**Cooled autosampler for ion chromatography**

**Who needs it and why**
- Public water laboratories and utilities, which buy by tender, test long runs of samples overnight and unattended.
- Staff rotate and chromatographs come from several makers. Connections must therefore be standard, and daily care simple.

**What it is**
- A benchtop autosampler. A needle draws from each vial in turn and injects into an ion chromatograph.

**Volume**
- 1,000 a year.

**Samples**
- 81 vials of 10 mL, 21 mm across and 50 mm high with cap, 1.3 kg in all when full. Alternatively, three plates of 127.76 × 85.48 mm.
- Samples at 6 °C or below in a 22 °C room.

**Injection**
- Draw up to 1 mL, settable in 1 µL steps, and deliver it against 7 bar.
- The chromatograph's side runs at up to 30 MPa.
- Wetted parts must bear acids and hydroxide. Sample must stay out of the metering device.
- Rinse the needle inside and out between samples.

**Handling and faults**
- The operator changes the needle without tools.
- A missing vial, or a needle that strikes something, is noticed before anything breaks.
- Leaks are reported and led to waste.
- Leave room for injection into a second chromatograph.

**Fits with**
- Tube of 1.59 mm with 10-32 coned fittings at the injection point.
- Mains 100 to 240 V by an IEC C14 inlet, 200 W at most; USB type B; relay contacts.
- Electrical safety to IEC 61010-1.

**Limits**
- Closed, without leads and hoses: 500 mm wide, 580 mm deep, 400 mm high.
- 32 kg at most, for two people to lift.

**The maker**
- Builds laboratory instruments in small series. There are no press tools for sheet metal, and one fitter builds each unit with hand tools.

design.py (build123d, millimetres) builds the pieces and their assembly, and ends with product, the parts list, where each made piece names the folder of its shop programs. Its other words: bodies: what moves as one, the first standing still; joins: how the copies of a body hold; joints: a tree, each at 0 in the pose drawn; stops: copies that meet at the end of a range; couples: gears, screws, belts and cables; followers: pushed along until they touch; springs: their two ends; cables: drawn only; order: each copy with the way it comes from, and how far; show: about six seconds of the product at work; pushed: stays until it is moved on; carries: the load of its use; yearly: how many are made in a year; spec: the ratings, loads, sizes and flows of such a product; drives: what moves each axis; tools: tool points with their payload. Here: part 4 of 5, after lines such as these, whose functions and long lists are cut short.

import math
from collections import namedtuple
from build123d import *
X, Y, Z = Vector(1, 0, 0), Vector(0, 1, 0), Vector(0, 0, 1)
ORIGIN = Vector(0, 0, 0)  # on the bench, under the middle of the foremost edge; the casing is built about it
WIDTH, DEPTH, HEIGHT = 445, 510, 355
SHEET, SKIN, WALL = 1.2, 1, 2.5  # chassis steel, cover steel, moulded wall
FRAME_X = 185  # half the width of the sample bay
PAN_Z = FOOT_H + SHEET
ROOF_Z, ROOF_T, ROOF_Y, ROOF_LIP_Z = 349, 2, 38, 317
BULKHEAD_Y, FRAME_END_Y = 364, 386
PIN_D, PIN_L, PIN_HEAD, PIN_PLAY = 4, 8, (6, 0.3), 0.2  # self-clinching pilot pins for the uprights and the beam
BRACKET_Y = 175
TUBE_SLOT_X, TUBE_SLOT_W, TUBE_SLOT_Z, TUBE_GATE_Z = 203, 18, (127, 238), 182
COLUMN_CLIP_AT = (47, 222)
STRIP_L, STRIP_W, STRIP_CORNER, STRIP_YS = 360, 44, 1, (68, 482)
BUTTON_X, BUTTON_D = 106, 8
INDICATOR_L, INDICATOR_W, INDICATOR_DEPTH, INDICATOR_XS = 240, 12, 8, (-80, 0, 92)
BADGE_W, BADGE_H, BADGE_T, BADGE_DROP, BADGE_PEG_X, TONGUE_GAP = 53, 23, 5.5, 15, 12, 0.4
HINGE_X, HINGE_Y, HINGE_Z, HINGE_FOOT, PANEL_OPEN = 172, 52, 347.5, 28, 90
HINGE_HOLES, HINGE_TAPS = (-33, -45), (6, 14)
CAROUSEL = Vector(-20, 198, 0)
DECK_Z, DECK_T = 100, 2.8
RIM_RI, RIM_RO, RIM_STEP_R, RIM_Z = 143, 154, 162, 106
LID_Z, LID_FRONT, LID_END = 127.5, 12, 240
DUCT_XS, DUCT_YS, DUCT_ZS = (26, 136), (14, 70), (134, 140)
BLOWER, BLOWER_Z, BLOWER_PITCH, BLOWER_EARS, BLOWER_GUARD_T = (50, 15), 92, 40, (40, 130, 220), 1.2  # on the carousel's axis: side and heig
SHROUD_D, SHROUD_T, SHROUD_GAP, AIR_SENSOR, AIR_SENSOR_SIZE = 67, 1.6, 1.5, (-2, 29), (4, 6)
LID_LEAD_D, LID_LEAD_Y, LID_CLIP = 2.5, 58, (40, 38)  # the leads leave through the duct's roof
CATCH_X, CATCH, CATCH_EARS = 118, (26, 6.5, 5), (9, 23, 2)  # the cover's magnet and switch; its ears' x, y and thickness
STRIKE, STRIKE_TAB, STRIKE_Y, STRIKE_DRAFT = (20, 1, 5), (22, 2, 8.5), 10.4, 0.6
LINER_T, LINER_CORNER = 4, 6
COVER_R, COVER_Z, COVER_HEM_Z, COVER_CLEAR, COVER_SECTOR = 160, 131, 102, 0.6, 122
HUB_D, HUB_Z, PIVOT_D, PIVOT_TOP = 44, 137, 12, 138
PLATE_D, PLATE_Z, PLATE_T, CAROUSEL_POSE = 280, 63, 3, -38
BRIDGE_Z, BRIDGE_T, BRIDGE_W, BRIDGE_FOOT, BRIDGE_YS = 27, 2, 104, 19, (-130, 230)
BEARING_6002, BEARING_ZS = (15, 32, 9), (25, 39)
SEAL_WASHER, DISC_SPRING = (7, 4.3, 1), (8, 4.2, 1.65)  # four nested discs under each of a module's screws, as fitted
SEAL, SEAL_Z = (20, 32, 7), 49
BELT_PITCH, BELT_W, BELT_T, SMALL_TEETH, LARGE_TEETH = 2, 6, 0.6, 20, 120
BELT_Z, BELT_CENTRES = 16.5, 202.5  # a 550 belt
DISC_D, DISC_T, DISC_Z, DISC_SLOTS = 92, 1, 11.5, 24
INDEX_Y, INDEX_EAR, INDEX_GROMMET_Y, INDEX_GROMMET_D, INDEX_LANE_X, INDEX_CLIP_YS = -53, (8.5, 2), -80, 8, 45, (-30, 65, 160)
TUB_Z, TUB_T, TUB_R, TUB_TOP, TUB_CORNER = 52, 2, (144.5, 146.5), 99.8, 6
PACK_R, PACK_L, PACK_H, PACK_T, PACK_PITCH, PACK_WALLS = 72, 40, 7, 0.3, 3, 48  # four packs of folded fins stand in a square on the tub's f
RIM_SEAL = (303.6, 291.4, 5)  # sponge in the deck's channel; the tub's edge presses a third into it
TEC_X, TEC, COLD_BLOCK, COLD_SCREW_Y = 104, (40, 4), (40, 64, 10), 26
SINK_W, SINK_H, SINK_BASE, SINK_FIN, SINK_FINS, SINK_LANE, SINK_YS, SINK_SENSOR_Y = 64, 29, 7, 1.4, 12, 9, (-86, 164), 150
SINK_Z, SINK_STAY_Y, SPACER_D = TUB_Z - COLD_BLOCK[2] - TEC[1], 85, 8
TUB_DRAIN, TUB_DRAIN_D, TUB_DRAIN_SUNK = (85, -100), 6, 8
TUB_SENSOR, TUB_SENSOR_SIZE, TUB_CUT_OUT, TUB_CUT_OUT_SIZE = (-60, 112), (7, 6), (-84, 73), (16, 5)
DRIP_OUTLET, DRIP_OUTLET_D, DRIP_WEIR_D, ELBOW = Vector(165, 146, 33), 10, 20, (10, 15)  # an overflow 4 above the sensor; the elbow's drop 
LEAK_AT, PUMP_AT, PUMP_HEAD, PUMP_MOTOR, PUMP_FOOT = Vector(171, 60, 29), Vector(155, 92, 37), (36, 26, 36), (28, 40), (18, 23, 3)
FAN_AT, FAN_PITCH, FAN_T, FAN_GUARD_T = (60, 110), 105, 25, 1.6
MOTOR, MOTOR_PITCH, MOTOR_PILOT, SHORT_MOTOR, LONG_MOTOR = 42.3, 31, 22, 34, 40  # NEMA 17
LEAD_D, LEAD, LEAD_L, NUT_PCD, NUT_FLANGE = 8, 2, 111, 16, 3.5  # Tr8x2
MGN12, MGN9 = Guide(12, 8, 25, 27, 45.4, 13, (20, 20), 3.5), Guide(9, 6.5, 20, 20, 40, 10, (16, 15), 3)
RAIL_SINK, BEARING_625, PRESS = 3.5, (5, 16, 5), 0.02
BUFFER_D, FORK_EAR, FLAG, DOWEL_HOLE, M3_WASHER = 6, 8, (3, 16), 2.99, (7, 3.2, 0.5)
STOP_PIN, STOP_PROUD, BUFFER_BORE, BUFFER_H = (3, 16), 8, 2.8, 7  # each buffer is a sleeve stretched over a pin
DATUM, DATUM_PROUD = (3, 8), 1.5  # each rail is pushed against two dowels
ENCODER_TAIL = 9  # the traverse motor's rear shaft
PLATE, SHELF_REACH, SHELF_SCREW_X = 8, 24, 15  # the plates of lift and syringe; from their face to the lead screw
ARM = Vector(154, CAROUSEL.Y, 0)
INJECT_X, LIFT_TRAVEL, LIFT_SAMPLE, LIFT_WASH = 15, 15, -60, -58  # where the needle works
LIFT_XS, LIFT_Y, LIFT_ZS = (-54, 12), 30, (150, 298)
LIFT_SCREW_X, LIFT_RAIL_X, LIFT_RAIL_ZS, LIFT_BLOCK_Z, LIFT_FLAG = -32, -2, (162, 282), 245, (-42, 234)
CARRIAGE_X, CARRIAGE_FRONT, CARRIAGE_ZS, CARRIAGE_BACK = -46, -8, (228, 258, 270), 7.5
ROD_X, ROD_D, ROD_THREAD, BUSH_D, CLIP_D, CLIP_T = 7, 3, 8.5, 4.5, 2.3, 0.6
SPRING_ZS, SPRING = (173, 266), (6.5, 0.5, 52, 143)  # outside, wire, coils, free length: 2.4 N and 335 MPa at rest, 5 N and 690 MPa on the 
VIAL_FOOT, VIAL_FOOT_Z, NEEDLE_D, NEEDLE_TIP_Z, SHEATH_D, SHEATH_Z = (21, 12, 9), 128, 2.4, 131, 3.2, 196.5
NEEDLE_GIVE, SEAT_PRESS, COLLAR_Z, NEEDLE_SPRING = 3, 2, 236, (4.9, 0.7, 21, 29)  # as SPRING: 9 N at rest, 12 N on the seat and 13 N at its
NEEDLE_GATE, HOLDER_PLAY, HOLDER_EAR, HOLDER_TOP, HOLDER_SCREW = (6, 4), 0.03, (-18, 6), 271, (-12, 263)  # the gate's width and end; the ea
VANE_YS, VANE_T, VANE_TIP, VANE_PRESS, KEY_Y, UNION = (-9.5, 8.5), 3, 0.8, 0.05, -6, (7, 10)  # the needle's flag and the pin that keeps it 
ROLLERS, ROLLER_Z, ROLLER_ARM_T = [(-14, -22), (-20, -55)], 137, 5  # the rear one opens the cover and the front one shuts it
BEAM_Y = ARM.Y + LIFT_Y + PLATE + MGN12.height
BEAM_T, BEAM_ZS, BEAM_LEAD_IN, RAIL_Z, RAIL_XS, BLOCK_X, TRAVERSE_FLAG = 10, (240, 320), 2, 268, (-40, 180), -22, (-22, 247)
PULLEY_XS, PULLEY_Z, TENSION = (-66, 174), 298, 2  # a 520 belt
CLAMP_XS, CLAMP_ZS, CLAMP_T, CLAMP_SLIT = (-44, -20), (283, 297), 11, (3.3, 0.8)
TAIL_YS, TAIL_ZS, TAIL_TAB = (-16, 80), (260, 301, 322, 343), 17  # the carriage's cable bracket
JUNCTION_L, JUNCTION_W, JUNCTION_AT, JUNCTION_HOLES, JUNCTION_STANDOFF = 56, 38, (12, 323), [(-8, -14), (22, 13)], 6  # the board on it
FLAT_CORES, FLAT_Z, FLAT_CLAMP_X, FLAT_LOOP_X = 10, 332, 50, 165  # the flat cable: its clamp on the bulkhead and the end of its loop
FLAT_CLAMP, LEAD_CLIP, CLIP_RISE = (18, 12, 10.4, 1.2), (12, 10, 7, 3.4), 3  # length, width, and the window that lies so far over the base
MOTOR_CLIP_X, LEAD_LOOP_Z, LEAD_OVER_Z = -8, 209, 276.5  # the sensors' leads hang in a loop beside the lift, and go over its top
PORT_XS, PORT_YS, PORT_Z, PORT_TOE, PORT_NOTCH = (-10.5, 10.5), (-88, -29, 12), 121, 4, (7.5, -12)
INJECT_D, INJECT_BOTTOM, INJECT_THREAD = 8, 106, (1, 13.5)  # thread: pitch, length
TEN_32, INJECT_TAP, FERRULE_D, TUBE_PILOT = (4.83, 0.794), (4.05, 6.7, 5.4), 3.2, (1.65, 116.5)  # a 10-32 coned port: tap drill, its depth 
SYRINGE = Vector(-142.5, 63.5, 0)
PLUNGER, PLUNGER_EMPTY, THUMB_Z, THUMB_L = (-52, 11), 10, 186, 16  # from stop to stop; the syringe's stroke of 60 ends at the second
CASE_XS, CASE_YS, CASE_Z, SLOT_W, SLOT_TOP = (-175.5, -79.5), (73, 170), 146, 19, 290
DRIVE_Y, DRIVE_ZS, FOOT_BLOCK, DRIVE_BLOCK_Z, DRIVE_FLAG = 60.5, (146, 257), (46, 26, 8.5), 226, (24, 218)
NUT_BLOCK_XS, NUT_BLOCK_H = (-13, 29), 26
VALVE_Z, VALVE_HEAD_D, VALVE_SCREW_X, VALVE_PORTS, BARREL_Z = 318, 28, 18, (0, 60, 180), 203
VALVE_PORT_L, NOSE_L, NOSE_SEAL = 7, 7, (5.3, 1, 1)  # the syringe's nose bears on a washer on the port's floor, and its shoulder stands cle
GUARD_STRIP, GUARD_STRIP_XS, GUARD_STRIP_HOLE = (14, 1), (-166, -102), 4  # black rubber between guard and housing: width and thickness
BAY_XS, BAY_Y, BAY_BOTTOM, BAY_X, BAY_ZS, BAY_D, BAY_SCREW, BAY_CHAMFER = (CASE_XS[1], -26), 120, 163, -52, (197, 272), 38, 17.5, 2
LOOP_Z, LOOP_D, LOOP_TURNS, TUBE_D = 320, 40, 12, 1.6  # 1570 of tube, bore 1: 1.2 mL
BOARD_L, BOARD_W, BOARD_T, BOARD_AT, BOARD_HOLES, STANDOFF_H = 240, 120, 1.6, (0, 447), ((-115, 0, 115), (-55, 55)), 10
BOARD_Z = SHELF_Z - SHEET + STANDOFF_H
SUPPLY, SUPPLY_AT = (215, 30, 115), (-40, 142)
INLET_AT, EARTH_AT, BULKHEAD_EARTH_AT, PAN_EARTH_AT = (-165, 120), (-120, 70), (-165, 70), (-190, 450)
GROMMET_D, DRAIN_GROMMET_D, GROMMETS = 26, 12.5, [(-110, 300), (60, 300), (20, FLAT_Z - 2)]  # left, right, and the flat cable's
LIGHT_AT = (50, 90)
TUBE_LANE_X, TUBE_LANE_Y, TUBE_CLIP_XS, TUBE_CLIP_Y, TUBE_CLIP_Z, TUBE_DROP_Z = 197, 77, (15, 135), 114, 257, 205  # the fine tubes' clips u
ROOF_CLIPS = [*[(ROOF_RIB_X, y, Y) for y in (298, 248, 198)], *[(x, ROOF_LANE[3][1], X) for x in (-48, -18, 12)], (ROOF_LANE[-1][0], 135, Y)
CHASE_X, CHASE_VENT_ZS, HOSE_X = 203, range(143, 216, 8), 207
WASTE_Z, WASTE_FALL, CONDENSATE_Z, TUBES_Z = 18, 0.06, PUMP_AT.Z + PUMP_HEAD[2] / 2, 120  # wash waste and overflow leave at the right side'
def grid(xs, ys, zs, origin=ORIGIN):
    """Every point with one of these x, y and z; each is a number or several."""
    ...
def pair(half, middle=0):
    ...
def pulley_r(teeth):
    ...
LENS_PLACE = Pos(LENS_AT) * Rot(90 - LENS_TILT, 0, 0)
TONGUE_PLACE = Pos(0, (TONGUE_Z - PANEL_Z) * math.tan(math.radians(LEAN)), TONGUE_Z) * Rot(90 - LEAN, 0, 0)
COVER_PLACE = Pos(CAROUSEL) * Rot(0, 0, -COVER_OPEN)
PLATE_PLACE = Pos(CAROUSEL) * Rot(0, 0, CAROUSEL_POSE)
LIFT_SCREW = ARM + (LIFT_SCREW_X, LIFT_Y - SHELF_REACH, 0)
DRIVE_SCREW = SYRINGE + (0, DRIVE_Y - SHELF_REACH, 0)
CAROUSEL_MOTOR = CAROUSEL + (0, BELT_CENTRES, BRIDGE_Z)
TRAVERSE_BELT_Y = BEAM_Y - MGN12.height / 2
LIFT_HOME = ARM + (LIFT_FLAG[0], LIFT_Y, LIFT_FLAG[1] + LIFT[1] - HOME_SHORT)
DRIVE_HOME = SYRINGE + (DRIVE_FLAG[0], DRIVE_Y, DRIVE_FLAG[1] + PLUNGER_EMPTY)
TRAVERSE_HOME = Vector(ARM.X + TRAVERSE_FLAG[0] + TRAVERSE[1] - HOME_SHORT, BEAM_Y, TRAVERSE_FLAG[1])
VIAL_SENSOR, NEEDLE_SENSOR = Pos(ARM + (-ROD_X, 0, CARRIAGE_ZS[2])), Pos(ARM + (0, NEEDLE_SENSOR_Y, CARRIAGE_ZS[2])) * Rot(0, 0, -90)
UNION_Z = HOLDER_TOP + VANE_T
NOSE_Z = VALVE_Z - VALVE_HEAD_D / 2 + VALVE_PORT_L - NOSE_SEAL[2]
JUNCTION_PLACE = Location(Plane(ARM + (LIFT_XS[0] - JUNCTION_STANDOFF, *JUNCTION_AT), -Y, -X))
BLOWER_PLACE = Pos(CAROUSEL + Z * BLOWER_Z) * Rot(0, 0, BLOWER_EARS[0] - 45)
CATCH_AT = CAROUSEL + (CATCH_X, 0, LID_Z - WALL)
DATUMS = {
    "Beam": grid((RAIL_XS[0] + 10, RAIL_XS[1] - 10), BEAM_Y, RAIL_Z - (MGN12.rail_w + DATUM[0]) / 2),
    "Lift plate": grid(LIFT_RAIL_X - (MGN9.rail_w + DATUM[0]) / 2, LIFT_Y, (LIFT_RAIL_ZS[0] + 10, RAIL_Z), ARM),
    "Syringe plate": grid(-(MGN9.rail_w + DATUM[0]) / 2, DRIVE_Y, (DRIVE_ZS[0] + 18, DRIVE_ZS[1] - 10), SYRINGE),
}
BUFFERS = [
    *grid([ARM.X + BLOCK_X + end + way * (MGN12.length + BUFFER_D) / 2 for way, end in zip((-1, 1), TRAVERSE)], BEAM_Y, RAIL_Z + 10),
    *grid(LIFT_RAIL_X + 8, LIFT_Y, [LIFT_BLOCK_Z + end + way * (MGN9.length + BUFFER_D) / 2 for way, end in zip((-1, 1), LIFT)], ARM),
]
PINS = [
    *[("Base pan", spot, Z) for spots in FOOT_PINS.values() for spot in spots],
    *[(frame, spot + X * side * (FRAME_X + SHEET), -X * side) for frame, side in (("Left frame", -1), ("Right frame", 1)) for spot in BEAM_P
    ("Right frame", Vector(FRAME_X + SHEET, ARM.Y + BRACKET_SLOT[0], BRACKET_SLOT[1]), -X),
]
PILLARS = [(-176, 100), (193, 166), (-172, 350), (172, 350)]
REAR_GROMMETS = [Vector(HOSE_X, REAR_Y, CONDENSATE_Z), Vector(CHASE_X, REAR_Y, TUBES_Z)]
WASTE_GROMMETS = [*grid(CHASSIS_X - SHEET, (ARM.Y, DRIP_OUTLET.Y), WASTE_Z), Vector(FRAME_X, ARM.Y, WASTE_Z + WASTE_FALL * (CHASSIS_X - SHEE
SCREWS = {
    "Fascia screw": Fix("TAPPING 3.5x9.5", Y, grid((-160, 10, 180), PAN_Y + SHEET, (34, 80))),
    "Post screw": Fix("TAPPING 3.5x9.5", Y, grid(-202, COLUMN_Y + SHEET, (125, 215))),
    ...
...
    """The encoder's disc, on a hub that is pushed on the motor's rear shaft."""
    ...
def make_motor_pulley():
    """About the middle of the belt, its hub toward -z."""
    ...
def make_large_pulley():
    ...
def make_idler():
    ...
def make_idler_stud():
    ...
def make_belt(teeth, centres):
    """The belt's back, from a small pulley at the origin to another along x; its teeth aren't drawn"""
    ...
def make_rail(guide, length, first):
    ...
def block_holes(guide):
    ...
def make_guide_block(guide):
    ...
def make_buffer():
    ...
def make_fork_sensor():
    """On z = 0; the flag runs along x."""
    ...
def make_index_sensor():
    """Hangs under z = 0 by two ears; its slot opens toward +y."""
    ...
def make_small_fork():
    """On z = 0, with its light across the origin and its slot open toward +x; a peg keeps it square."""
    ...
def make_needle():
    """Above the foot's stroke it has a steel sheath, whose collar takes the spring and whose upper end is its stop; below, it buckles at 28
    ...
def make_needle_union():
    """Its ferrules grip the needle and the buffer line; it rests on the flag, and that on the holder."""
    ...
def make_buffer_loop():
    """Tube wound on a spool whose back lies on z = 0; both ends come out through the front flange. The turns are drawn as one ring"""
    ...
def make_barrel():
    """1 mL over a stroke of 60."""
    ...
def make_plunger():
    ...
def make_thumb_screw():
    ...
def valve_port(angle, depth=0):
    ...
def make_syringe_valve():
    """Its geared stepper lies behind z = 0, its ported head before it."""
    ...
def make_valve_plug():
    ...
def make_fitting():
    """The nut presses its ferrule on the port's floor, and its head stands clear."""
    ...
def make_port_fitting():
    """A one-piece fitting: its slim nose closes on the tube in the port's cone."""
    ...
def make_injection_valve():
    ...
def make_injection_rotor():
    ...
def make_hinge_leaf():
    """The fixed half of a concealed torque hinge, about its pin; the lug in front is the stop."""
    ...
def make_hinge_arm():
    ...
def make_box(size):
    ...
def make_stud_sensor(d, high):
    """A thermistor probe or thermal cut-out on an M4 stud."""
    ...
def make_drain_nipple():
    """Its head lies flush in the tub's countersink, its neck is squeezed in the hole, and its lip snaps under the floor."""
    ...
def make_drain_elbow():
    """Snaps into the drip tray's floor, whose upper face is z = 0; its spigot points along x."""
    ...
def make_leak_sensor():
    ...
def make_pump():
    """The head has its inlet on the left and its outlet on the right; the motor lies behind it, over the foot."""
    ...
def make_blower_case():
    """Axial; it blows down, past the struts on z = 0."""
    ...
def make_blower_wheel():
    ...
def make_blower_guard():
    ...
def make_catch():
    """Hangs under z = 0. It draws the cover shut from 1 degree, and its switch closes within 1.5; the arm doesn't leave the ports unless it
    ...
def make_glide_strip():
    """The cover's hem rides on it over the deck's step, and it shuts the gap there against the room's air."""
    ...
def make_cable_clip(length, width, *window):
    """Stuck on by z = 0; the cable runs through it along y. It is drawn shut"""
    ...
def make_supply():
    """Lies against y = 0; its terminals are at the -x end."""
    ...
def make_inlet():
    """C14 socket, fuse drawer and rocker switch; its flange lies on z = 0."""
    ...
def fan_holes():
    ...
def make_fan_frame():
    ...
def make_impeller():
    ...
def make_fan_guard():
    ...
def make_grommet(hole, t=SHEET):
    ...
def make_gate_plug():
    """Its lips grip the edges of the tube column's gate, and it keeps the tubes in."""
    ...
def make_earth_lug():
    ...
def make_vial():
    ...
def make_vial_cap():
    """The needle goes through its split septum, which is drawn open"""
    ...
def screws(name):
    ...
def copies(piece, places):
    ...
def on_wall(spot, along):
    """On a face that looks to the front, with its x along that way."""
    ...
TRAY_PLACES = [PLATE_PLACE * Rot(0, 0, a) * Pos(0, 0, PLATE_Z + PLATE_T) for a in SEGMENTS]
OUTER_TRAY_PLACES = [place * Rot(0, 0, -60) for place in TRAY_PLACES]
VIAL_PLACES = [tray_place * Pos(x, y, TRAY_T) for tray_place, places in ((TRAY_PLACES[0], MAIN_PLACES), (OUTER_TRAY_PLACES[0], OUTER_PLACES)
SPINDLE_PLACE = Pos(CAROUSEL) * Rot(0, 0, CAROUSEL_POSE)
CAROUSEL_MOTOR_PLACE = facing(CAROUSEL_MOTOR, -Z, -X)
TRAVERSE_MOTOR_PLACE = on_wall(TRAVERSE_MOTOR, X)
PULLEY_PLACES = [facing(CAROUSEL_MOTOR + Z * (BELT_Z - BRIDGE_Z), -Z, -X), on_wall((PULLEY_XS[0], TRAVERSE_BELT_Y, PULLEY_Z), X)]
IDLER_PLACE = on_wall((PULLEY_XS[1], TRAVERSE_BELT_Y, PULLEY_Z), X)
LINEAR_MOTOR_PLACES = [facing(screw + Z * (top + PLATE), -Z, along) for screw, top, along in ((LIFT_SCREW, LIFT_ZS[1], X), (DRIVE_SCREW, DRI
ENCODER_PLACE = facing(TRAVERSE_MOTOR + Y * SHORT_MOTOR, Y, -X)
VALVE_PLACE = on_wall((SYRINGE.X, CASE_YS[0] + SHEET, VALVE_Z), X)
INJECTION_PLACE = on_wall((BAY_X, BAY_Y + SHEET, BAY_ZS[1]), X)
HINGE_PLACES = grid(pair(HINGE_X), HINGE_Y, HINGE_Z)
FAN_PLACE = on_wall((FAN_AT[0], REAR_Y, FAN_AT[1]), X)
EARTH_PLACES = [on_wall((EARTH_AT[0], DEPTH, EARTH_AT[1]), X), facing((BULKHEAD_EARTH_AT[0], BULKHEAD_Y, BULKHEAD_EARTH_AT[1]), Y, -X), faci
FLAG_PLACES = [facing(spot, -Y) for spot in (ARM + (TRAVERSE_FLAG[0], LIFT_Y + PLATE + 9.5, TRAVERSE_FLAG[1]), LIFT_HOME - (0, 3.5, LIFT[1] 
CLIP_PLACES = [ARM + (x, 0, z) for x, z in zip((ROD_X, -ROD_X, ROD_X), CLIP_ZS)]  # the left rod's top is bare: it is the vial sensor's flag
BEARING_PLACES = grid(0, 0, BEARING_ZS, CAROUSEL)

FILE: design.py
THRUST_PLACE, ROLLER_PLACES = DRIVE_SCREW + Z * (DRIVE_ZS[0] + PLATE - BEARING_625[2]), spots_of("Roller screw")
TUB_PILLARS = spots_of("Tub pillar screw", depth=BRIDGE_T)
SEALED_SCREWS = [Vector(spot.X, spot.Y, TUB_Z + TUB_T) for name in ("Sink screw", "Tub screw") for spot in spots_of(name)]
DATUM_PLACES = [facing(spot - Y * DATUM_PROUD, Y) for spots in DATUMS.values() for spot in spots]
FLAT_CLAMP_PLACES = [on_wall((FLAT_CLAMP_X, BULKHEAD_Y, FLAT_Z), Z), facing(ARM + (LIFT_XS[0] + TAIL_TAB - FLAT_CLAMP[1] / 2 - 2, TAIL_YS[1], FLAT_Z), Y, Z)]
MOTOR_CLIP = LIFT_SCREW + (MOTOR_CLIP_X, -MOTOR / 2, LIFT_ZS[1] + PLATE + LEAD_CLIP[1] / 2)
LIFT_CLIP = ARM + (CARRIAGE_X, LIFT_Y - MGN9.height - LEAD_CLIP[0] / 2, CARRIAGE_ZS[1] + LEAD_CLIP[1] / 2)
DUCT_SLOPE = (DUCT_ZS[1] - DUCT_ZS[0]) / (DUCT_XS[1] - DUCT_XS[0])
LID_CLIP_PLACE = facing(CAROUSEL + (*LID_CLIP, DUCT_ZS[0] - WALL + (LID_CLIP[0] - DUCT_XS[0]) * DUCT_SLOPE), (DUCT_SLOPE, 0, -1), (1, 0, DUCT_SLOPE))
LEAD_CLIP_PLACES = [*grid(INDEX_LANE_X, INDEX_CLIP_YS, BRIDGE_Z, CAROUSEL), on_wall(MOTOR_CLIP, X), facing((-FRAME_X, *COLUMN_CLIP_AT), X, Y), LID_CLIP_PLACE,
                    on_wall((TUBE_LANE_X, BRACKET_Y, TUBE_CLIP_Z), X), facing(LIFT_CLIP, -X, Y),
                    *[facing((x, y, ROOF_Z), -Z, along.cross(Z)) for x, y, along in ROOF_CLIPS]]
PACK_PLACES = [Pos(CAROUSEL) * Rot(0, 0, a) * Pos(-(PACK_WALLS - 1) * PACK_PITCH / 2, PACK_R, TUB_Z + TUB_T) for a in range(0, 360, 90)]
STRIKE_PLACE = COVER_PLACE * Pos(CATCH_X, STRIKE_Y, COVER_Z - WALL) * Rot(-STRIKE_DRAFT, 0, 0) * Pos(0, STRIKE[1] / 2, -STRIKE_TAB[2])
DRAIN_GROMMET_PLACES = [facing(spot, Y) for spot in REAR_GROMMETS + grid(HOSE_X, BRACKET_Y, CONDENSATE_Z)] + [facing(spot, X) for spot in WASTE_GROMMETS]
STAY_PLACE = facing(spots_of("Stay screw", depth=SHEET)[0], X)
INJECT_PLACE, LOOP_PLACE = ARM + X * INJECT_X, on_wall((BAY_X, BAY_Y, LOOP_Z), X)

if __name__ == "__main__":
    assembly = Compound(children=[
        make_base_pan(),  # Base pan-1
        Pos(CAROUSEL) * make_belt_hatch(),  # Belt hatch-1
        *copies(make_base_strip(), grid(0, STRIP_YS, 0)),  # Base strip
        make_left_frame(),  # Left frame-1
        make_right_frame(),  # Right frame-1
        make_left_column(),  # Left column-1
        make_tube_column(),  # Tube column-1
        make_bulkhead(),  # Bulkhead-1
        make_roof(),  # Roof-1
        make_shelf(),  # Shelf-1
        make_rear_panel(),  # Rear panel-1
        make_top_cover(),  # Top cover-1
        make_left_cover(),  # Left cover-1
        make_right_cover(),  # Right cover-1
        *copies(make_pin(12, 3, below=True), grid(0, (130, 365), HEIGHT - SKIN)),  # Cover pad
        make_fascia(),  # Fascia-1
        make_post(),  # Post-1
        make_upper_panel(),  # Upper panel-1
        LENS_PLACE * make_lens(),  # Lens-1
        LENS_PLACE * Pos(BUTTON_X, 0, 0) * make_power_button(),  # Power button-1
        LENS_PLACE * Pos(0, 0, -INDICATOR_DEPTH - BOARD_T) * make_indicator_board(),  # Indicator board-1
        TONGUE_PLACE * make_tongue(),  # Tongue-1
        TONGUE_PLACE * Pos(0, -BADGE_DROP, 0) * make_badge(),  # Badge-1
        *copies(make_hinge_leaf(), HINGE_PLACES),  # Hinge leaf
        *copies(make_hinge_arm(), HINGE_PLACES),  # Hinge arm
        Pos(CAROUSEL) * make_deck(),  # Deck-1
        *copies(make_hex(7, 4, DECK_Z - DECK_T - PAN_Z), [(x, y, PAN_Z) for x, y in PILLARS]),  # Deck pillar
        Pos(CAROUSEL) * make_lid(),  # Lid-1
        Pos(CAROUSEL + Z * (LID_Z - WALL - LINER_T)) * make_lid_liner(),  # Lid liner-1
        BLOWER_PLACE * make_blower_case(),  # Blower case-1
        BLOWER_PLACE * make_blower_wheel(),  # Blower wheel-1
        BLOWER_PLACE * Pos(0, 0, BLOWER[1]) * make_blower_guard(),  # Blower guard-1
        Pos(CAROUSEL) * make_blower_shroud(),  # Blower shroud-1
        Pos(CAROUSEL + (*AIR_SENSOR, BLOWER_Z)) * make_pin(*AIR_SENSOR_SIZE),  # Air thermistor-1
        Pos(CATCH_AT) * make_catch(),  # Cover catch-1
        Pos(CAROUSEL + Z * (RIM_Z - DECK_T - RIM_SEAL[2])) * make_ring(*RIM_SEAL),  # Rim seal-1
        COVER_PLACE * make_carousel_cover(),  # Carousel cover-1
        COVER_PLACE * Pos(0, 0, COVER_Z) * make_cover_grip(),  # Cover grip-1
        STRIKE_PLACE * make_box(STRIKE),  # Catch strike-1
        COVER_PLACE * make_glide_strip(),  # Glide strip-1
        Pos(CAROUSEL + Z * HUB_Z) * make_ring(17, 12.5, PIVOT_TOP - HUB_Z),  # Wave washer-1
        Pos(CAROUSEL + Z * PIVOT_TOP) * make_ring(18, 3.7, 1),  # Pivot washer-1
        Pos(CAROUSEL) * make_drive_bridge(),  # Drive bridge-1
        Pos(CAROUSEL) * make_bearing_housing(),  # Bearing housing-1
        *copies(make_ring(BEARING_6002[1], 20.5, BEARING_6002[2]), BEARING_PLACES),  # Spindle bearing outer
        *copies(make_ring(20.4, *BEARING_6002[::2]), BEARING_PLACES),  # Spindle bearing inner
        Pos(CAROUSEL + Z * (BEARING_ZS[0] + BEARING_6002[2])) * make_ring(19, 15.1, BEARING_ZS[1] - BEARING_ZS[0] - BEARING_6002[2]),  # Bearing spacer-1
        Pos(CAROUSEL + Z * SEAL_Z) * make_ring(SEAL[1], SEAL[0], SEAL[2]),  # Lip seal-1
        SPINDLE_PLACE * make_spindle(),  # Spindle-1
        SPINDLE_PLACE * Pos(0, 0, BELT_Z) * make_large_pulley(),  # Large pulley-1
        SPINDLE_PLACE * Pos(0, 0, DISC_Z) * make_index_disc(),  # Index disc-1
        Pos(CAROUSEL + Z * (DISC_Z - 1.2)) * make_ring(15, 5.3, 1.2),  # Spindle washer-1
        Pos(CAROUSEL + (0, INDEX_Y, BRIDGE_Z - BRIDGE_T)) * make_index_sensor(),  # Index sensor-1
        Pos(CAROUSEL + (0, INDEX_GROMMET_Y, BRIDGE_Z - BRIDGE_T)) * make_grommet(INDEX_GROMMET_D, BRIDGE_T),  # Index grommet-1
        CAROUSEL_MOTOR_PLACE * make_stator(LONG_MOTOR, 5),  # Carousel motor-1
        CAROUSEL_MOTOR_PLACE * make_rotor(LONG_MOTOR, 17),  # Carousel rotor-1
        *copies(make_motor_pulley(), PULLEY_PLACES),  # Motor pulley
        *copies(make_pin(3, 5, below=True), [place * facing((7, 0, -5.8), X) for place in PULLEY_PLACES]),  # Pulley set screw
        Pos(CAROUSEL_MOTOR + Z * (BELT_Z - BRIDGE_Z)) * Rot(0, 0, -90) * make_belt(LARGE_TEETH, BELT_CENTRES),  # Carousel belt-1
        PLATE_PLACE * Pos(0, 0, PLATE_Z) * make_carousel_plate(),  # Carousel plate-1
        *copies(make_main_tray(), TRAY_PLACES),  # Main tray
        *copies(make_outer_tray(), OUTER_TRAY_PLACES),  # Outer tray
        *copies(make_vial(), VIAL_PLACES),  # Vial
        *copies(make_vial_cap(), VIAL_PLACES),  # Vial cap
        *copies(make_ring(8, 4, TUB_Z - BRIDGE_Z), TUB_PILLARS),  # Tub pillar
        Pos(CAROUSEL) * make_tub(),  # Tub-1
        *copies(make_fin_pack(), PACK_PLACES),  # Fin pack
        Pos(CAROUSEL) * make_insulation(),  # Insulation-1
        *copies(make_cold_block(), grid(pair(TEC_X), 0, TUB_Z - COLD_BLOCK[2], CAROUSEL)),  # Cold block
        *copies(make_box((TEC[0], *TEC)), grid(pair(TEC_X), 0, SINK_Z, CAROUSEL)),  # Peltier module
        *copies(make_heat_sink(), grid(pair(TEC_X), 0, SINK_Z, CAROUSEL)),  # Heat sink
        *copies(make_module_gasket(), grid(pair(TEC_X), 0, SINK_Z, CAROUSEL)),  # Module gasket
        *copies(make_ring(SPACER_D, 4.2, TUB_Z - SINK_Z), grid(pair(TEC_X), SINK_STAY_Y, SINK_Z, CAROUSEL)),  # Sink spacer
        *copies(make_ring(*SEAL_WASHER), SEALED_SCREWS),  # Sealing washer
        *copies(make_ring(*DISC_SPRING), spots_of("Cooler screw")),  # Disc spring
        Pos(CAROUSEL + Z * TUB_Z) * make_tub_seal(),  # Tub seal-1
        Pos(CAROUSEL + (*TUB_CUT_OUT, TUB_Z)) * make_pin(*TUB_CUT_OUT_SIZE, below=True),  # Tub cut-out-1
        Pos(CAROUSEL + (-TEC_X, SINK_SENSOR_Y, SINK_Z)) * make_stud_sensor(16, 11),  # Thermal cut-out-1
        Pos(CAROUSEL + (TEC_X, SINK_SENSOR_Y, SINK_Z)) * make_stud_sensor(7, 8),  # Sink thermistor-1
        Pos(CAROUSEL + (*TUB_SENSOR, TUB_Z)) * make_pin(*TUB_SENSOR_SIZE, below=True),  # Tub thermistor-1
        Pos(CAROUSEL + (*TUB_DRAIN, TUB_Z + TUB_T)) * make_drain_nipple(),  # Drain nipple-1
        make_drip_tray(),  # Drip tray-1
        Pos(DRIP_OUTLET) * make_drain_elbow(),  # Drain elbow-1
        Pos(LEAK_AT) * make_leak_sensor(),  # Leak sensor-1
        Pos(PUMP_AT) * make_pump(),  # Condensate pump-1
        Pos(ARM) * make_port_block(),  # Port block-1
        Pos(ARM) * make_wash_port(),  # Wash port-1
        Pos(ARM) * make_wash_well(),  # Wash well-1
        Pos(ARM) * make_port_bracket(),  # Port bracket-1
        Pos(INJECT_PLACE) * make_injection_port(),  # Injection port-1
        Pos(INJECT_PLACE + Z * INJECT_BOTTOM) * make_port_fitting(),  # Port fitting-1
        Pos(INJECT_PLACE + Z * (PORT_Z - SHEET - 1.5)) * make_ring(14, 8.1, 1.5),  # Port washer-1
        Pos(INJECT_PLACE + Z * (PORT_Z - SHEET - 5.5)) * make_hex(13, INJECT_D, 4),  # Port nut-1
        make_beam(),  # Beam-1

        on_wall((RAIL_XS[0], BEAM_Y, RAIL_Z), X) * make_rail(MGN12, RAIL_XS[1] - RAIL_XS[0], 10),  # Traverse rail-1
        on_wall((ARM.X + BLOCK_X, BEAM_Y, RAIL_Z), X) * make_guide_block(MGN12),  # Traverse block-1
        TRAVERSE_MOTOR_PLACE * make_stator(SHORT_MOTOR, 5, encoder=True),  # Traverse motor-1
        TRAVERSE_MOTOR_PLACE * make_rotor(SHORT_MOTOR, 22, ENCODER_TAIL),  # Traverse rotor-1
        ENCODER_PLACE * make_encoder(),  # Encoder-1
        ENCODER_PLACE * make_code_wheel(),  # Code wheel-1
        IDLER_PLACE * make_idler(),  # Idler-1
        IDLER_PLACE * make_idler_stud(),  # Idler stud-1
        PULLEY_PLACES[1] * make_belt(SMALL_TEETH, PULLEY_XS[1] - PULLEY_XS[0]),  # Traverse belt-1
        *copies(make_pin(*STOP_PIN), [facing(spot - Y * STOP_PROUD, Y) for spot in BUFFERS]),  # Stop pin
        *copies(make_buffer(), [facing(spot, -Y) for spot in BUFFERS]),  # Buffer
        *copies(make_fork_sensor(), [on_wall(TRAVERSE_HOME, X), on_wall(LIFT_HOME, Z), on_wall(DRIVE_HOME, Z)]),  # Home sensor
        *copies(make_pin(*FLAG), FLAG_PLACES),  # Flag pin
        *copies(make_pin(*DATUM), DATUM_PLACES),  # Datum pin
        Pos(ARM) * make_lift_plate(),  # Lift plate-1
        Pos(ARM) * make_cable_bracket(),  # Cable bracket-1
        JUNCTION_PLACE * make_carriage_board(),  # Carriage board-1
        *copies(make_ring(CLINCH[3][0], 3, JUNCTION_STANDOFF), [JUNCTION_PLACE * Pos(x, y, -JUNCTION_STANDOFF) for x, y in JUNCTION_HOLES]),  # Carriage standoff
        *copies(make_cable_clip(*FLAT_CLAMP), FLAT_CLAMP_PLACES),  # Flat cable clamp
        *copies(make_cable_clip(*LEAD_CLIP), LEAD_CLIP_PLACES),  # Lead clip
        Pos(ARM) * make_belt_clamp(),  # Belt clamp-1
        Pos(ARM.X + sum(CLAMP_XS) / 2, TRAVERSE_BELT_Y, PULLEY_Z - pulley_r(SMALL_TEETH) + 4) * make_pin(3, 4, below=True),  # Belt set screw-1
        on_wall(ARM + (LIFT_RAIL_X, LIFT_Y, LIFT_RAIL_ZS[0]), Z) * make_rail(MGN9, LIFT_RAIL_ZS[1] - LIFT_RAIL_ZS[0], 10),  # Lift rail-1
        on_wall(ARM + (LIFT_RAIL_X, LIFT_Y, LIFT_BLOCK_Z), Z) * make_guide_block(MGN9),  # Lift block-1
        *copies(make_motor_shelf(), [LIFT_SCREW + Z * LIFT_ZS[1], DRIVE_SCREW + Z * DRIVE_ZS[1]]),  # Motor shelf
        *copies(make_stator(SHORT_MOTOR, LEAD_D), LINEAR_MOTOR_PLACES),  # Linear motor
        *copies(make_lead_screw(), LINEAR_MOTOR_PLACES),  # Lead screw
        *copies(make_lead_nut(), [LIFT_SCREW + Z * CARRIAGE_ZS[2], Pos(DRIVE_SCREW + Z * (DRIVE_BLOCK_Z + NUT_BLOCK_H / 2)) * Rot(0, 0, 90)]),  # Lead nut
        Pos(ARM) * make_lift_carriage(),  # Lift carriage-1
        *copies(make_ring(BUSH_D, ROD_D + 0.06, CARRIAGE_ZS[2] - CARRIAGE_ZS[1]), grid(pair(ROD_X), 0, CARRIAGE_ZS[1], ARM)),  # Rod bush
        VIAL_SENSOR * make_small_fork(),  # Vial sensor-1
        NEEDLE_SENSOR * make_small_fork(),  # Needle sensor-1
        Pos(ARM) * make_needle(),  # Needle-1
        Pos(ARM + Z * COLLAR_Z) * make_needle_spring(),  # Needle spring-1
        Pos(ARM) * make_needle_holder(),  # Needle holder-1
        Pos(ARM + (0, KEY_Y, UNION_Z + NEEDLE_GIVE - 1 - FLAG[1])) * make_pin(*FLAG),  # Key pin-1
        Pos(ARM + Z * HOLDER_TOP) * make_needle_flag(),  # Needle flag-1
        Pos(ARM + Z * UNION_Z) * make_needle_union(),  # Needle union-1
        *copies(make_foot_rod(), grid(pair(ROD_X), 0, 0, ARM)),  # Foot rod
        *copies(make_clip(), CLIP_PLACES),  # Rod clip
        Pos(ARM + (ROD_X, 0, SPRING_ZS[0] - M3_WASHER[2])) * make_ring(*M3_WASHER),  # Spring seat-1
        Pos(ARM + (ROD_X, 0, SPRING_ZS[0])) * make_foot_spring(),  # Foot spring-1
        Pos(ARM + Z * VIAL_FOOT_Z) * make_vial_foot(),  # Vial foot-1
        Pos(ARM) * make_roller_arm(),  # Roller arm-1
        *copies(make_ring(10, 5.3, 4), ROLLER_PLACES),  # Roller
        *copies(make_ring(5.2, 3, 4), ROLLER_PLACES),  # Roller inner
        *copies(make_ring(5, 3.2, LIFT_ZS[0] - ROLLER_ARM_T - ROLLER_Z - 4), [spot + Z * 4 for spot in ROLLER_PLACES]),  # Roller spacer
        make_syringe_housing(),  # Syringe housing-1
        Pos(SYRINGE) * make_syringe_plate(),  # Syringe plate-1
        Pos(SYRINGE) * make_foot_block(),  # Foot block-1
        Pos(THRUST_PLACE) * make_ring(BEARING_625[1], 8.6, BEARING_625[2]),  # Thrust bearing outer-1
        Pos(THRUST_PLACE) * make_ring(8.5, *BEARING_625[::2]),  # Thrust bearing inner-1
        on_wall(SYRINGE + (0, DRIVE_Y, DRIVE_ZS[1]), -Z) * make_rail(MGN9, DRIVE_ZS[1] - DRIVE_ZS[0] - PLATE, 5),  # Syringe rail-1
        on_wall(SYRINGE + (0, DRIVE_Y, DRIVE_BLOCK_Z), Z) * make_guide_block(MGN9),  # Syringe block-1
        Pos(SYRINGE) * make_nut_block(),  # Nut block-1
        Pos(SYRINGE) * make_slide_plate(),  # Slide plate-1
        Pos(SYRINGE) * make_barrel(),  # Syringe barrel-1
        Pos(SYRINGE + Z * NOSE_Z) * make_ring(*NOSE_SEAL),  # Syringe seal-1
        Pos(SYRINGE) * make_plunger(),  # Syringe plunger-1
        *copies(make_thumb_screw(), [facing(spot, -Y) for spot in (SYRINGE + (0, -4.5, THUMB_Z), ARM + (HOLDER_SCREW[0], CARRIAGE_FRONT - HOLDER_EAR[1], HOLDER_SCREW[1]))]),  # Thumb screw
        VALVE_PLACE * make_syringe_valve(),  # Syringe valve-1
        VALVE_PLACE * make_valve_plug(),  # Valve plug-1
        *copies(make_fitting(), [VALVE_PLACE * facing(valve_port(a), X.rotate(Axis.Z, a)) for a in VALVE_PORTS]),  # Tube fitting
        STAY_PLACE * make_ring(*M3_WASHER),  # Stay washer-1
        STAY_PLACE * Pos(0, 0, M3_WASHER[2]) * make_ring(5, 3.2, FRAME_X + CASE_XS[0] - M3_WASHER[2]),  # Stay-1
        make_guard(),  # Guard-1
        *copies(make_guard_strip(), [on_wall((x, CASE_YS[0], 0), X) for x in GUARD_STRIP_XS]),  # Guard strip
        make_valve_plate(),  # Valve plate-1
        make_valve_blank(),  # Valve blank-1
        LOOP_PLACE * make_buffer_loop(),  # Buffer loop-1
        INJECTION_PLACE * make_injection_valve(),  # Injection valve-1
        INJECTION_PLACE * make_injection_rotor(),  # Injection rotor-1
        Pos(*LIGHT_AT, ROOF_Z - 3) * make_box((200, 10, 3)),  # Bay light-1
        Pos(*BOARD_AT, BOARD_Z) * make_controller_board(),  # Controller board-1
        *copies(make_ring(CLINCH[3][0], 3, STANDOFF_H), spots_of("Board screw", depth=BOARD_T + STANDOFF_H)),  # Board standoff
        Pos(SUPPLY_AT[0], BULKHEAD_Y + SHEET, SUPPLY_AT[1]) * make_supply(),  # Power supply-1
        facing((INLET_AT[0], DEPTH, INLET_AT[1]), Y, -X) * make_inlet(),  # Mains inlet-1
        *copies(make_pin(4, 12), EARTH_PLACES),  # Earth stud
        *copies(make_earth_lug(), [place * Pos(0, 0, SHEET) for place in EARTH_PLACES]),  # Earth lug
        *copies(make_hex(7, 4, 3.2), [place * Pos(0, 0, SHEET + 1) for place in EARTH_PLACES]),  # Earth nut
        FAN_PLACE * make_fan_frame(),  # Fan frame-1
        FAN_PLACE * make_impeller(),  # Fan impeller-1
        *copies(make_fan_guard(), [facing((FAN_AT[0], DEPTH, FAN_AT[1]), Y, X), FAN_PLACE * Pos(0, 0, FAN_T)]),  # Fan guard
        *copies(make_hex(7, 4, 5), [FAN_PLACE * Pos(hole + Z * (FAN_T + FAN_GUARD_T)) for hole in fan_holes()]),  # Fan nut
        *copies(make_grommet(GROMMET_D), [facing((x, BULKHEAD_Y, z), Y) for x, z in GROMMETS]),  # Grommet
        *copies(make_grommet(DRAIN_GROMMET_D), DRAIN_GROMMET_PLACES),  # Drain grommet
        Pos(FRAME_X, BRACKET_Y, TUBE_GATE_Z) * make_gate_plug(),  # Gate plug-1
        *copies(make_pilot_pin(), [facing(spot, way) for _, spot, way in PINS]),  # Pilot pin
        *copies(make_clinch_nut(3), [facing(spot, way) for _, d, spot, way in CLINCHES if d == 3]),  # Clinch nut M3
        *copies(make_clinch_nut(4), [facing(spot, way) for _, d, spot, way in CLINCHES if d == 4]),  # Clinch nut M4
        *screws("Fascia screw"),  # Fascia screw
        *screws("Post screw"),  # Post screw
        *screws("Frame screw"),  # Frame screw
        *screws("Roof screw"),  # Roof screw
        *screws("Left bulkhead screw"),  # Left bulkhead screw
        *screws("Right bulkhead screw"),  # Right bulkhead screw
        *screws("Shelf screw"),  # Shelf screw
        *screws("Rear screw"),  # Rear screw
        *screws("Left cover screw"),  # Left cover screw
        *screws("Right cover screw"),  # Right cover screw
        *screws("Left top screw"),  # Left top screw
        *screws("Right top screw"),  # Right top screw
        *screws("Flange screw"),  # Flange screw
        *screws("Column screw"),  # Column screw
        *screws("Bridge screw"),  # Bridge screw
        *screws("Hatch screw"),  # Hatch screw
        *screws("Housing screw"),  # Housing screw
        *screws("Carousel motor screw"),  # Carousel motor screw
        *screws("Spindle screw"),  # Spindle screw
        *screws("Index sensor screw"),  # Index sensor screw
        *screws("Tub pillar screw"),  # Tub pillar screw
        *screws("Tub screw"),  # Tub screw
        *screws("Cooler screw"),  # Cooler screw
        *screws("Sink screw"),  # Sink screw
        *screws("Plate screw"),  # Plate screw
        *screws("Drip tray screw"),  # Drip tray screw
        *screws("Leak sensor screw"),  # Leak sensor screw
        *screws("Pump screw"),  # Pump screw
        *screws("Pillar screw"),  # Pillar screw
        *screws("Deck screw"),  # Deck screw
        *screws("Lid screw"),  # Lid screw
        *screws("Blower screw"),  # Blower screw
        *screws("Catch screw"),  # Catch screw
        *screws("Pivot screw"),  # Pivot screw
        *screws("Grip screw"),  # Grip screw
        *screws("Port screw"),  # Port screw
        *screws("Port clamp screw"),  # Port clamp screw
        *screws("Port bracket screw"),  # Port bracket screw
        *screws("Left beam screw"),  # Left beam screw
        *screws("Right beam screw"),  # Right beam screw
        *screws("Traverse rail screw"),  # Traverse rail screw
        *screws("Traverse motor screw"),  # Traverse motor screw
        *screws("Encoder screw"),  # Encoder screw
        *screws("Traverse home screw"),  # Traverse home screw
        *screws("Traverse block screw"),  # Traverse block screw
        *screws("Belt clamp screw"),  # Belt clamp screw
        *screws("Lift rail screw"),  # Lift rail screw
        *screws("Lift home screw"),  # Lift home screw
        *screws("Lift block screw"),  # Lift block screw
        *screws("Lift nut screw"),  # Lift nut screw
        *screws("Lift motor screw"),  # Lift motor screw
        *screws("Lift shelf screw"),  # Lift shelf screw
        *screws("Vial sensor screw"),  # Vial sensor screw
        *screws("Needle sensor screw"),  # Needle sensor screw
        *screws("Cable bracket screw"),  # Cable bracket screw
        *screws("Carriage board screw"),  # Carriage board screw
        *screws("Roller arm screw"),  # Roller arm screw
        *screws("Roller screw"),  # Roller screw
        *screws("Syringe rail screw"),  # Syringe rail screw
        *screws("Syringe home screw"),  # Syringe home screw
        *screws("Foot block screw"),  # Foot block screw
        *screws("Syringe block screw"),  # Syringe block screw
        *screws("Syringe nut screw"),  # Syringe nut screw
        *screws("Syringe motor screw"),  # Syringe motor screw
        *screws("Syringe shelf screw"),  # Syringe shelf screw
        *screws("Slide screw"),  # Slide screw
        *screws("Right case screw"),  # Right case screw
        *screws("Left case screw"),  # Left case screw
        *screws("Stay screw"),  # Stay screw
        *screws("Syringe valve screw"),  # Syringe valve screw
        *screws("Guard screw"),  # Guard screw
        *screws("Hanger screw"),  # Hanger screw
        *screws("Valve plate screw"),  # Valve plate screw
        *screws("Loop screw"),  # Loop screw
        *screws("Blank screw"),  # Blank screw
        *screws("Injection valve screw"),  # Injection valve screw
        *screws("Hinge screw"),  # Hinge screw
        *screws("Panel screw"),  # Panel screw
        *screws("Indicator screw"),  # Indicator screw
        *screws("Supply screw"),  # Supply screw
        *screws("Board screw"),  # Board screw
        *screws("Fan screw"),  # Fan screw
        *screws("Inlet screw"),  # Inlet screw
    ])


# ---------------------------------------------------------------- the product


def some(name, *numbers):
    return [f"{name}-{n}" for n in numbers]


def every(name, count=None):
    return some(name, *range(1, (count or len(SCREWS[name].spots)) + 1))


def one(*names):
    return [f"{name}-1" for name in names]


def screwed(*names):
    return [copy for name in names for copy in every(name)]


def nuts_in(sheet):
    """The clinch nuts of that sheet, each with the way that it comes from."""
    return [(f"Clinch nut M{size}-{k}", way) for size in CLINCH for k, (host, _, _, way) in enumerate((c for c in CLINCHES if c[1] == size), 1) if host == sheet]


def pins_in(sheet):
    """The pilot pins of that sheet, each with the way that it comes from."""
    return [(f"Pilot pin-{k}", -way) for k, (host, _, way) in enumerate(PINS, 1) if host == sheet]


def xyz(vector):
    return [round(v, 4) for v in Vector(vector)]


def made(names, material, finish, **more):
    return {name: {"folder": name.lower().replace(" ", "_"), "material": material, "finish": finish, **more} for name in (names if isinstance(names, tuple) else (names,))}


def bought(names, what, finish, grams, threads=None, **more):
    """A bought part, or the parts of one unit, each with its grams."""
    names, grams = (v if isinstance(v, tuple) else (v,) for v in (names, grams))
    finishes, threads = finish if isinstance(finish, tuple) else (finish,) * len(names), threads or {}
    return {name: {"bought": what, "finish": f, "grams": g, **({"threads": threads[name]} if name in threads else {}), **more} for name, f, g in zip(names, finishes, grams)}


def thread(spots, way, d, depth, male=False, pitch=None):
    return [{"male": male, "d": d, "pitch": pitch or PITCH[d], "from": xyz(spot), "to": xyz(spot + way * depth)} for spot in spots]


def put(names, way=None, travel=40, **more):
    names = one(names) if isinstance(names, str) and names[0] != "@" else [names] if isinstance(names, str) else names
    return {"put": names, **({"from": xyz(way), "travel": travel} if way is not None else {}), **more}


def drive_in(*names):
    return [put(every(name), SCREWS[name].way, thread_of(SCREWS[name].size)[1] + 2) for name in names]


def group(name, *steps):
    return {"group": name, "steps": [s for step in steps for s in (step if isinstance(step, list) else [step])]}


def nutted(sheet):
    """A sheet, and its clinch nuts and pilot pins pressed in."""
    fitted = nuts_in(sheet) + pins_in(sheet)
    ways = {tuple(xyz(way)) for _, way in fitted}
    return [put(sheet), *[put([copy for copy, w in fitted if tuple(xyz(w)) == way], way, PIN_L + 2) for way in sorted(ways)]]


def aside(name, way, travel, *steps):
    """Built on the bench, then brought in."""
    return [group(name, *steps), put("@" + name, way, travel)]


def hinge(name, on, at, axis, **more):
    return {"name": name, "type": "hinge", "on": on, "moves": name, "at": xyz(at), "axis": xyz(axis), **more}


def slide(name, on, at, axis, reach, **more):
    return {"name": name, "type": "slide", "on": on, "moves": name, "at": xyz(at), "axis": xyz(axis), "range": list(reach), **more}


STEEL, ALLOY, CONDUCTOR, CASING = "steel DC01", "aluminium 6061-T6", "aluminium 1050-H14", "PC-ABS"
WETTED = "PPSU"
GREY_PAINT, BLACK_PAINT, GREY, BLACK, BLACK_ALLOY = "#d8d7d9 paint", "#141416 paint", "#dcdbdd plastic", "#161618 plastic", "#18181a anodised aluminium"
MOTOR_THREADS = thread(motor_holes(), -Z, 3, 4.6)
SCREW_FINISHES = dict.fromkeys(("Supply screw", "Shelf screw", "Lid screw", "Port screw", "Port bracket screw"), "blackened steel") | dict.fromkeys(("Tub screw", "Cooler screw", "Sink screw", "Plate screw", "Blower screw", "Catch screw", "Syringe valve screw", "Injection valve screw"), "stainless steel")
VIALS = len(VIAL_PLACES)

PIECES = {
    **made(("Base pan", "Left column", "Tube column", "Rear panel", "Top cover", "Left cover", "Right cover", "Syringe housing", "Valve plate"), STEEL, GREY_PAINT),
    **made(("Left frame", "Right frame", "Bulkhead", "Roof", "Valve blank", "Cable bracket"), STEEL, BLACK_PAINT),
    **made(("Shelf", "Drive bridge", "Belt hatch"), STEEL, "zinc steel"),
    **made(("Upper panel", "Fascia", "Post", "Deck", "Carousel cover"), CASING, GREY),
    **made("Lid", CASING, GREY, inside="#2a2a2c plastic"),
    **made(("Beam", "Lift plate", "Motor shelf", "Lift carriage", "Needle holder", "Belt clamp", "Syringe plate", "Foot block", "Nut block"), ALLOY, BLACK_ALLOY),
    **made("Roller arm", "aluminium 5052-H32", BLACK_ALLOY),
    **made("Carousel plate", "aluminium 5052-H32", BLACK_ALLOY),
    **made("Slide plate", ALLOY, "anodised aluminium"),
    **made("Bearing housing", ALLOY, "aluminium"),
    **made("Cold block", ALLOY, "aluminium"),
    **made("Heat sink", "aluminium 6063-T6", "aluminium"),
    **made(("Tub", "Fin pack"), CONDUCTOR, "#3a3c40 anodised aluminium"),
    **made("Spindle", "stainless steel 303", "stainless steel"),
    **made("Foot rod", "stainless steel 303", "stainless steel", threads=thread([Z * (VIAL_FOOT_Z + 0.5)], Z, ROD_D, ROD_THREAD, True)),
    **made("Index disc", "stainless steel 304", "stainless steel"),
    **made("Port bracket", "stainless steel 304", "stainless steel"),
    **made(("Foot spring", "Needle spring"), "stainless steel 304", "stainless steel"),
    **made(("Base strip", "Guard strip"), "rubber EPDM", "black rubber"),
    **made(("Insulation", "Lid liner", "Module gasket"), "foam", "#303030 foam"),
    **made("Lens", "PC", "#1b1a20 plastic"),
    **made("Power button", "silicone", "#b9b9bd rubber"),
    **made("Tongue", "ABS", "#4a7fc8 plastic"),
    **made("Badge", "ABS", "#a9a8b0 plastic"),
    **made("Cover grip", "ABS", "#45484c plastic"),
    **made("Blower shroud", "ABS", BLACK),
    **made("Main tray", "PP", "#26262a plastic"),
    **made("Outer tray", "PP", "#39434c plastic"),
    **made("Drip tray", "PP", "#e4e4de plastic"),
    **made("Guard", "PC", "clear"),
    **made("Port block", "acetal (POM)", BLACK),
    **made(("Vial foot", "Needle flag"), "acetal (POM)", BLACK),
    **made(("Wash port", "Wash well"), WETTED, "#cbbfa6 plastic"),
    **made("Injection port", WETTED, "#cbbfa6 plastic", threads=thread([Z * INJECT_BOTTOM], Z, INJECT_D, INJECT_THREAD[1], True, INJECT_THREAD[0]) + thread([Z * INJECT_BOTTOM], Z, TEN_32[0], INJECT_TAP[2], pitch=TEN_32[1])),
    **made(("Controller board", "Indicator board", "Carriage board"), "FR4", "green plastic"),
    **{name: {"bought": fix.size, **({"finish": SCREW_FINISHES[name]} if name in SCREW_FINISHES else {})} for name, fix in SCREWS.items()},
    **{name: {"bought": size} for name, size in {
        "Clinch nut M3": "CLINCH M3", "Clinch nut M4": "CLINCH M4", "Board standoff": "STANDOFF M3x10", "Carriage standoff": "STANDOFF M3x6", "Earth stud": "STUD M4x12", "Earth nut": "ISO4032 M4", "Fan nut": "ISO10511 M4", "Port nut": "ISO4035 M8x1",
        "Spindle bearing outer": "BEARING 6002", "Spindle bearing inner": "BEARING 6002", "Thrust bearing outer": "BEARING 625", "Thrust bearing inner": "BEARING 625", "Roller": "BEARING 623", "Roller inner": "BEARING 623",
        "Pulley set screw": "ISO4026 M3x5", "Belt set screw": "ISO4026 M3x4", "Flag pin": "ISO2338 3x16", "Key pin": "ISO2338 3x16", "Datum pin": "ISO2338 3x8", "Rod clip": "DIN6799 2.3", "Spring seat": "ISO7089 M3", "Stay washer": "ISO7089 M3", "Cover pad": "FOOT 12x3"}.items()},
    # A stepper's moving part has the grams of its shaft; its rotor is counted with the case
    **bought(("Carousel motor", "Carousel rotor"), "stepper motor NEMA 17 x 40, 1.8 deg, 0.4 N m, 1.2 A", ("#2a2a2c paint", "steel"), (273, 7), {"Carousel motor": MOTOR_THREADS}),
    **bought(("Traverse motor", "Traverse rotor"), "double-shaft stepper motor NEMA 17 x 34, 1.8 deg, 0.28 N m, 1 A", ("#2a2a2c paint", "steel"), (213, 9), {"Traverse motor": MOTOR_THREADS + thread(grid(pair(16), 0, -SHORT_MOTOR), Z, 3, 5)}),
    **bought(("Linear motor", "Lead screw"), "linear stepper motor NEMA 17 x 34, 0.28 N m, 1 A, with a PTFE-coated Tr8x2 screw shaft", ("#2a2a2c paint", "blackened steel"), (180, 75), {"Linear motor": MOTOR_THREADS, "Lead screw": thread([Z * 4], Z, LEAD_D, LEAD_L - 4, True, LEAD)}),
    **bought("Lead nut", "anti-backlash flange nut Tr8x2", BLACK, 4, {"Lead nut": thread([Z * -11], Z, LEAD_D, 11 + NUT_FLANGE, pitch=LEAD)}, material="acetal (POM)"),
    **bought(("Encoder", "Code wheel"), "optical kit encoder, 500 lines, 5 V, with a plastic push-on hub for a 5 shaft", BLACK, (11, 1)),
    **bought("Motor pulley", "timing pulley GT2, 20 teeth, bore 5", "aluminium", 5, {"Motor pulley": thread([Vector(2.5, 0, -5.8)], X, 3, 5.5)}),
    **bought("Large pulley", "timing pulley GT2, 120 teeth, D-bore 12", "aluminium", 95),
    **bought(("Idler", "Idler stud"), "idler pulley GT2, 20 teeth, on ball bearings and an M3 stud", ("aluminium", "steel"), (4, 3), {"Idler stud": thread([Z * (-MGN12.height / 2)], -Z, 3, 6, True)}),
    **bought("Carousel belt", "timing belt 550-2GT-6", "black rubber", 5, material="rubber"),
    **bought("Traverse belt", "timing belt 520-2GT-6", "black rubber", 5, material="rubber"),
    **bought(("Traverse rail", "Traverse block"), "linear guide MGN12H, rail 220", "stainless steel", (143, 54), {"Traverse block": thread(block_holes(MGN12), -Z, 3, MGN12.tap)}),
    **bought(("Lift rail", "Lift block"), "linear guide MGN9H, rail 120, black chrome", "blackened steel", (46, 26), {"Lift block": thread(block_holes(MGN9), -Z, 3, MGN9.tap)}),
    **bought(("Syringe rail", "Syringe block"), "linear guide MGN9H, rail 103", "stainless steel", (39, 26), {"Syringe block": thread(block_holes(MGN9), -Z, 3, MGN9.tap)}),
    **bought("Stop pin", "hardened dowel pin ISO 8734, 3 x 16", "steel", 0.9),
    **bought("Buffer", "rubber sleeve 2.8 x 6 x 7, 90 Shore A", "black rubber", 0.2, material="rubber NBR"),
    **bought("Home sensor", "slotted optical switch 5 V with 3-pin socket", BLACK, 2),
    **bought("Index sensor", "slotted optical switch 5 V, side entry", BLACK, 3),
    **bought("Vial sensor", "slotted optical switch 5 V, slot 4", BLACK, 1),
    **bought("Needle sensor", "slotted optical switch 5 V, slot 4", BLACK, 1),
    **bought("Bearing spacer", "spacer sleeve 15 x 19 x 5", "steel", 4),
    **bought("Roller spacer", "spacer sleeve 3.2 x 5 x 4", "steel", 0.4),
    **bought("Stay", "spacer sleeve 3.2 x 5 x 9", "steel", 1),
    **bought("Spindle washer", "washer ISO 7093, 5.3 x 15 x 1.2", "steel", 1.5),
    **bought("Port washer", "shim ring DIN 988, 8 x 14 x 1.5", "stainless steel", 1.5),
    **bought("Wave washer", "wave spring washer 12.5 x 17 x 0.2, free height 2, 15 N at 1", "stainless steel", 0.2, flexible=True),
    **bought("Pivot washer", "fender washer 3.7 x 18 x 1", "stainless steel", 2),
    **bought("Lip seal", "shaft lip seal 20 x 32 x 7", "black rubber", 6, material="rubber NBR"),
    **bought("Deck pillar", "hexagon pillar M4 x 90", "zinc steel", 21, {"Deck pillar": thread([ORIGIN], Z, 4, DECK_Z - DECK_T - PAN_Z)}),
    **bought("Tub pillar", "nylon pillar M4 x 25", "white plastic", 1, {"Tub pillar": thread([ORIGIN], Z, 4, TUB_Z - BRIDGE_Z)}, material="PA6"),
    **bought("Rod bush", "polymer sleeve bearing 3 x 4.5 x 12", "#e0d8b0 plastic", 0.2, material="acetal (POM)"),
    **bought("Needle", "PEEK sampling needle 2.4 x 148, bore 0.5, in a stainless sheath with a collar", "#8f8a80 plastic", 3),
    **bought("Needle union", "PEEK reducing union for tubes 2.4 and 1.6", "#cbbfa6 plastic", 0.5),
    **bought("Buffer loop", "buffer loop 1.2 mL, PTFE tube 1.6 with bore 1, on a spool", "#b8bcbc plastic", 14),
    **bought(("Syringe barrel", "Syringe plunger"), "pump syringe 1 mL, stroke 60, 1/4-28", ("clear", "stainless steel"), (18, 10), {"Syringe barrel": thread([Z * NOSE_Z], -Z, QUARTER[0], NOSE_L, True, QUARTER[1])}),
    **bought("Syringe seal", "PTFE seal washer 1 x 5.3 x 1 for a 1/4-28 port", "white plastic", 0.05, material="PTFE"),

    **bought("Thumb screw", "knurled thumb screw M3 x 16", "stainless steel", 4, {"Thumb screw": thread([ORIGIN], -Z, 3, THUMB_L, True)}),
    **bought(("Syringe valve", "Valve plug"), "three-way PEEK selector valve with geared stepper motor and index sensor, 24 V 0.6 A", (BLACK, "white plastic"), (290, 10),
             {"Syringe valve": thread(grid(pair(VALVE_SCREW_X), 0, 0), -Z, 3, 8) + [t for a in (*VALVE_PORTS, 270) for t in thread([valve_port(a)], -X.rotate(Axis.Z, a), QUARTER[0], VALVE_PORT_L, pitch=QUARTER[1])]}),
    **bought("Port fitting", "one-piece PEEK fitting 10-32 with a 40 deg cone, for tube 1.6", "#cbbfa6 plastic", 0.3, {"Port fitting": thread([Z * -0.5], Z, TEN_32[0], INJECT_TAP[2] - 0.3, True, TEN_32[1])}),
    **bought("Tube fitting", "flangeless PEEK nut and ferrule 1/4-28", "#cbbfa6 plastic", 1, {"Tube fitting": thread([Z], -Z, QUARTER[0], VALVE_PORT_L - 0.5, True, QUARTER[1])}),
    **bought(("Injection valve", "Injection rotor"), "six-port two-position PEEK valve 34 MPa with geared stepper motor, 24 V 1.2 A", ("#2a2a2c paint", "stainless steel"), (620, 30), {"Injection valve": thread([Vector(s * BAY_SCREW, -s * BAY_SCREW, 0) for s in (-1, 1)], -Z, 3, 8)}),
    **bought(("Hinge leaf", "Hinge arm"), "concealed torque hinge 0.5 N m, 90 deg", "zinc steel", (18, 16), {"Hinge leaf": thread(grid(pair(HINGE_TAPS[0]), HINGE_TAPS[1], ROOF_Z - HINGE_Z), -Z, 3, 6)}),
    **bought("Peltier module", "thermoelectric module 40 x 40, 12 V 4 A, edge-sealed", "white ceramic", 25),
    **bought("Thermal cut-out", "thermal cut-out 80 C 10 A on an M4 stud", BLACK, 6, {"Thermal cut-out": thread([ORIGIN], -Z, 4, 6, True)}),
    **bought("Sink thermistor", "thermistor probe 10k on an M4 stud", "brass", 3, {"Sink thermistor": thread([ORIGIN], -Z, 4, 6, True)}),
    **bought("Tub cut-out", "thermal cut-out 70 C 10 A, flat case", BLACK, 3),
    **bought("Sealing washer", "bonded seal M4, stainless with an EPDM lip", "stainless steel", 0.2),
    **bought("Disc spring", "pack of four nested disc springs DIN 2093 A8, 8 x 4.2 x 0.4, free height 1.8, 800 N at 1.65", "stainless steel", 0.4),
    **bought("Sink spacer", "nylon spacer sleeve 4.2 x 8 x 14", "white plastic", 0.6, material="PA6"),
    **bought("Tub seal", "sealing grommet for a 46 hole and a 40 pipe", "black rubber", 4, material="rubber EPDM"),
    **bought("Rim seal", "self-adhesive EPDM sponge strip 6 x 5, 935 long, laid in a ring", "#303030 foam", 4, material="foam"),
    **bought(("Blower case", "Blower wheel"), "axial fan 50 x 15 with brushless motor, potted, 24 V 1.5 W, 8 L/s, 65 Pa", BLACK, (22, 8)),
    **bought("Blower guard", "stainless wire finger guard 50", "stainless steel", 5),
    **bought("Cover catch", "magnetic catch 5 N with reed switch", BLACK, 4),
    **bought("Catch strike", "self-adhesive strike plate 20 x 5 x 1, stainless 430", "stainless steel", 0.8),
    **bought("Glide strip", "self-adhesive nylon glide strip 2 x 0.8, 325 long, laid in an arc", "#d0d0d0 plastic", 0.6, material="PA6"),
    **bought("Air thermistor", "thermistor probe 10k", BLACK, 0.5),
    **bought("Tub thermistor", "thermistor pad 10k", BLACK, 1),
    **bought("Drain nipple", "rubber drain grommet for a countersunk 6 hole, with a nipple for hose 4", "black rubber", 0.5, material="rubber EPDM"),
    **bought("Drain elbow", "rubber drain elbow for a 10 hole, with a spigot for hose 6", "black rubber", 2, material="rubber EPDM"),
    **bought("Leak sensor", "optical leak sensor 5 V", BLACK, 4),
    **bought("Condensate pump", "diaphragm pump 24 V 3 W", BLACK, 140),
    **bought("Bay light", "LED light strip 24 V 2 W", "white plastic", 8),
    **bought("Power supply", "enclosed power supply, 90 to 264 V in, 24 V 320 W out", "aluminium", 900, {"Power supply": thread(grid(pair(75), 0, pair(25)), Y, 4, 6)}),
    **bought("Mains inlet", "IEC C14 inlet 250 V 6 A with filter, two-pole switch and two 5 x 20 fuses", BLACK, 70),
    **bought("Earth lug", "ring terminal M4, toothed", "brass", 1),
    **bought(("Fan frame", "Fan impeller"), "fan 120 x 25 with brushless motor, 24 V 4 W", BLACK, (115, 45)),
    **bought("Fan guard", "wire finger guard 120", "chrome", 40),
    **bought("Grommet", "rubber grommet 26", "black rubber", 2, material="rubber"),
    **bought("Drain grommet", "rubber grommet 12.5", "black rubber", 0.5, material="rubber"),
    **bought("Index grommet", "rubber grommet 8", "black rubber", 0.3, material="rubber"),
    **bought("Gate plug", "rubber H-section 5, cut to 23", "black rubber", 0.5, material="rubber"),
    **bought("Flat cable clamp", "self-adhesive clamp for flat cable, 10 wide", BLACK, 1, material="PA6"),
    **bought("Lead clip", "self-adhesive cable clip", BLACK, 0.5, material="PA6"),
    **bought("Pilot pin", "self-clinching pilot pin 4 x 8", "stainless steel", 0.8),
    **bought(("Vial", "Vial cap"), "polystyrene vial 10 mL with split-septum cap", ("clear", "#3f7fe0 plastic"), (13, 1.5)),
}
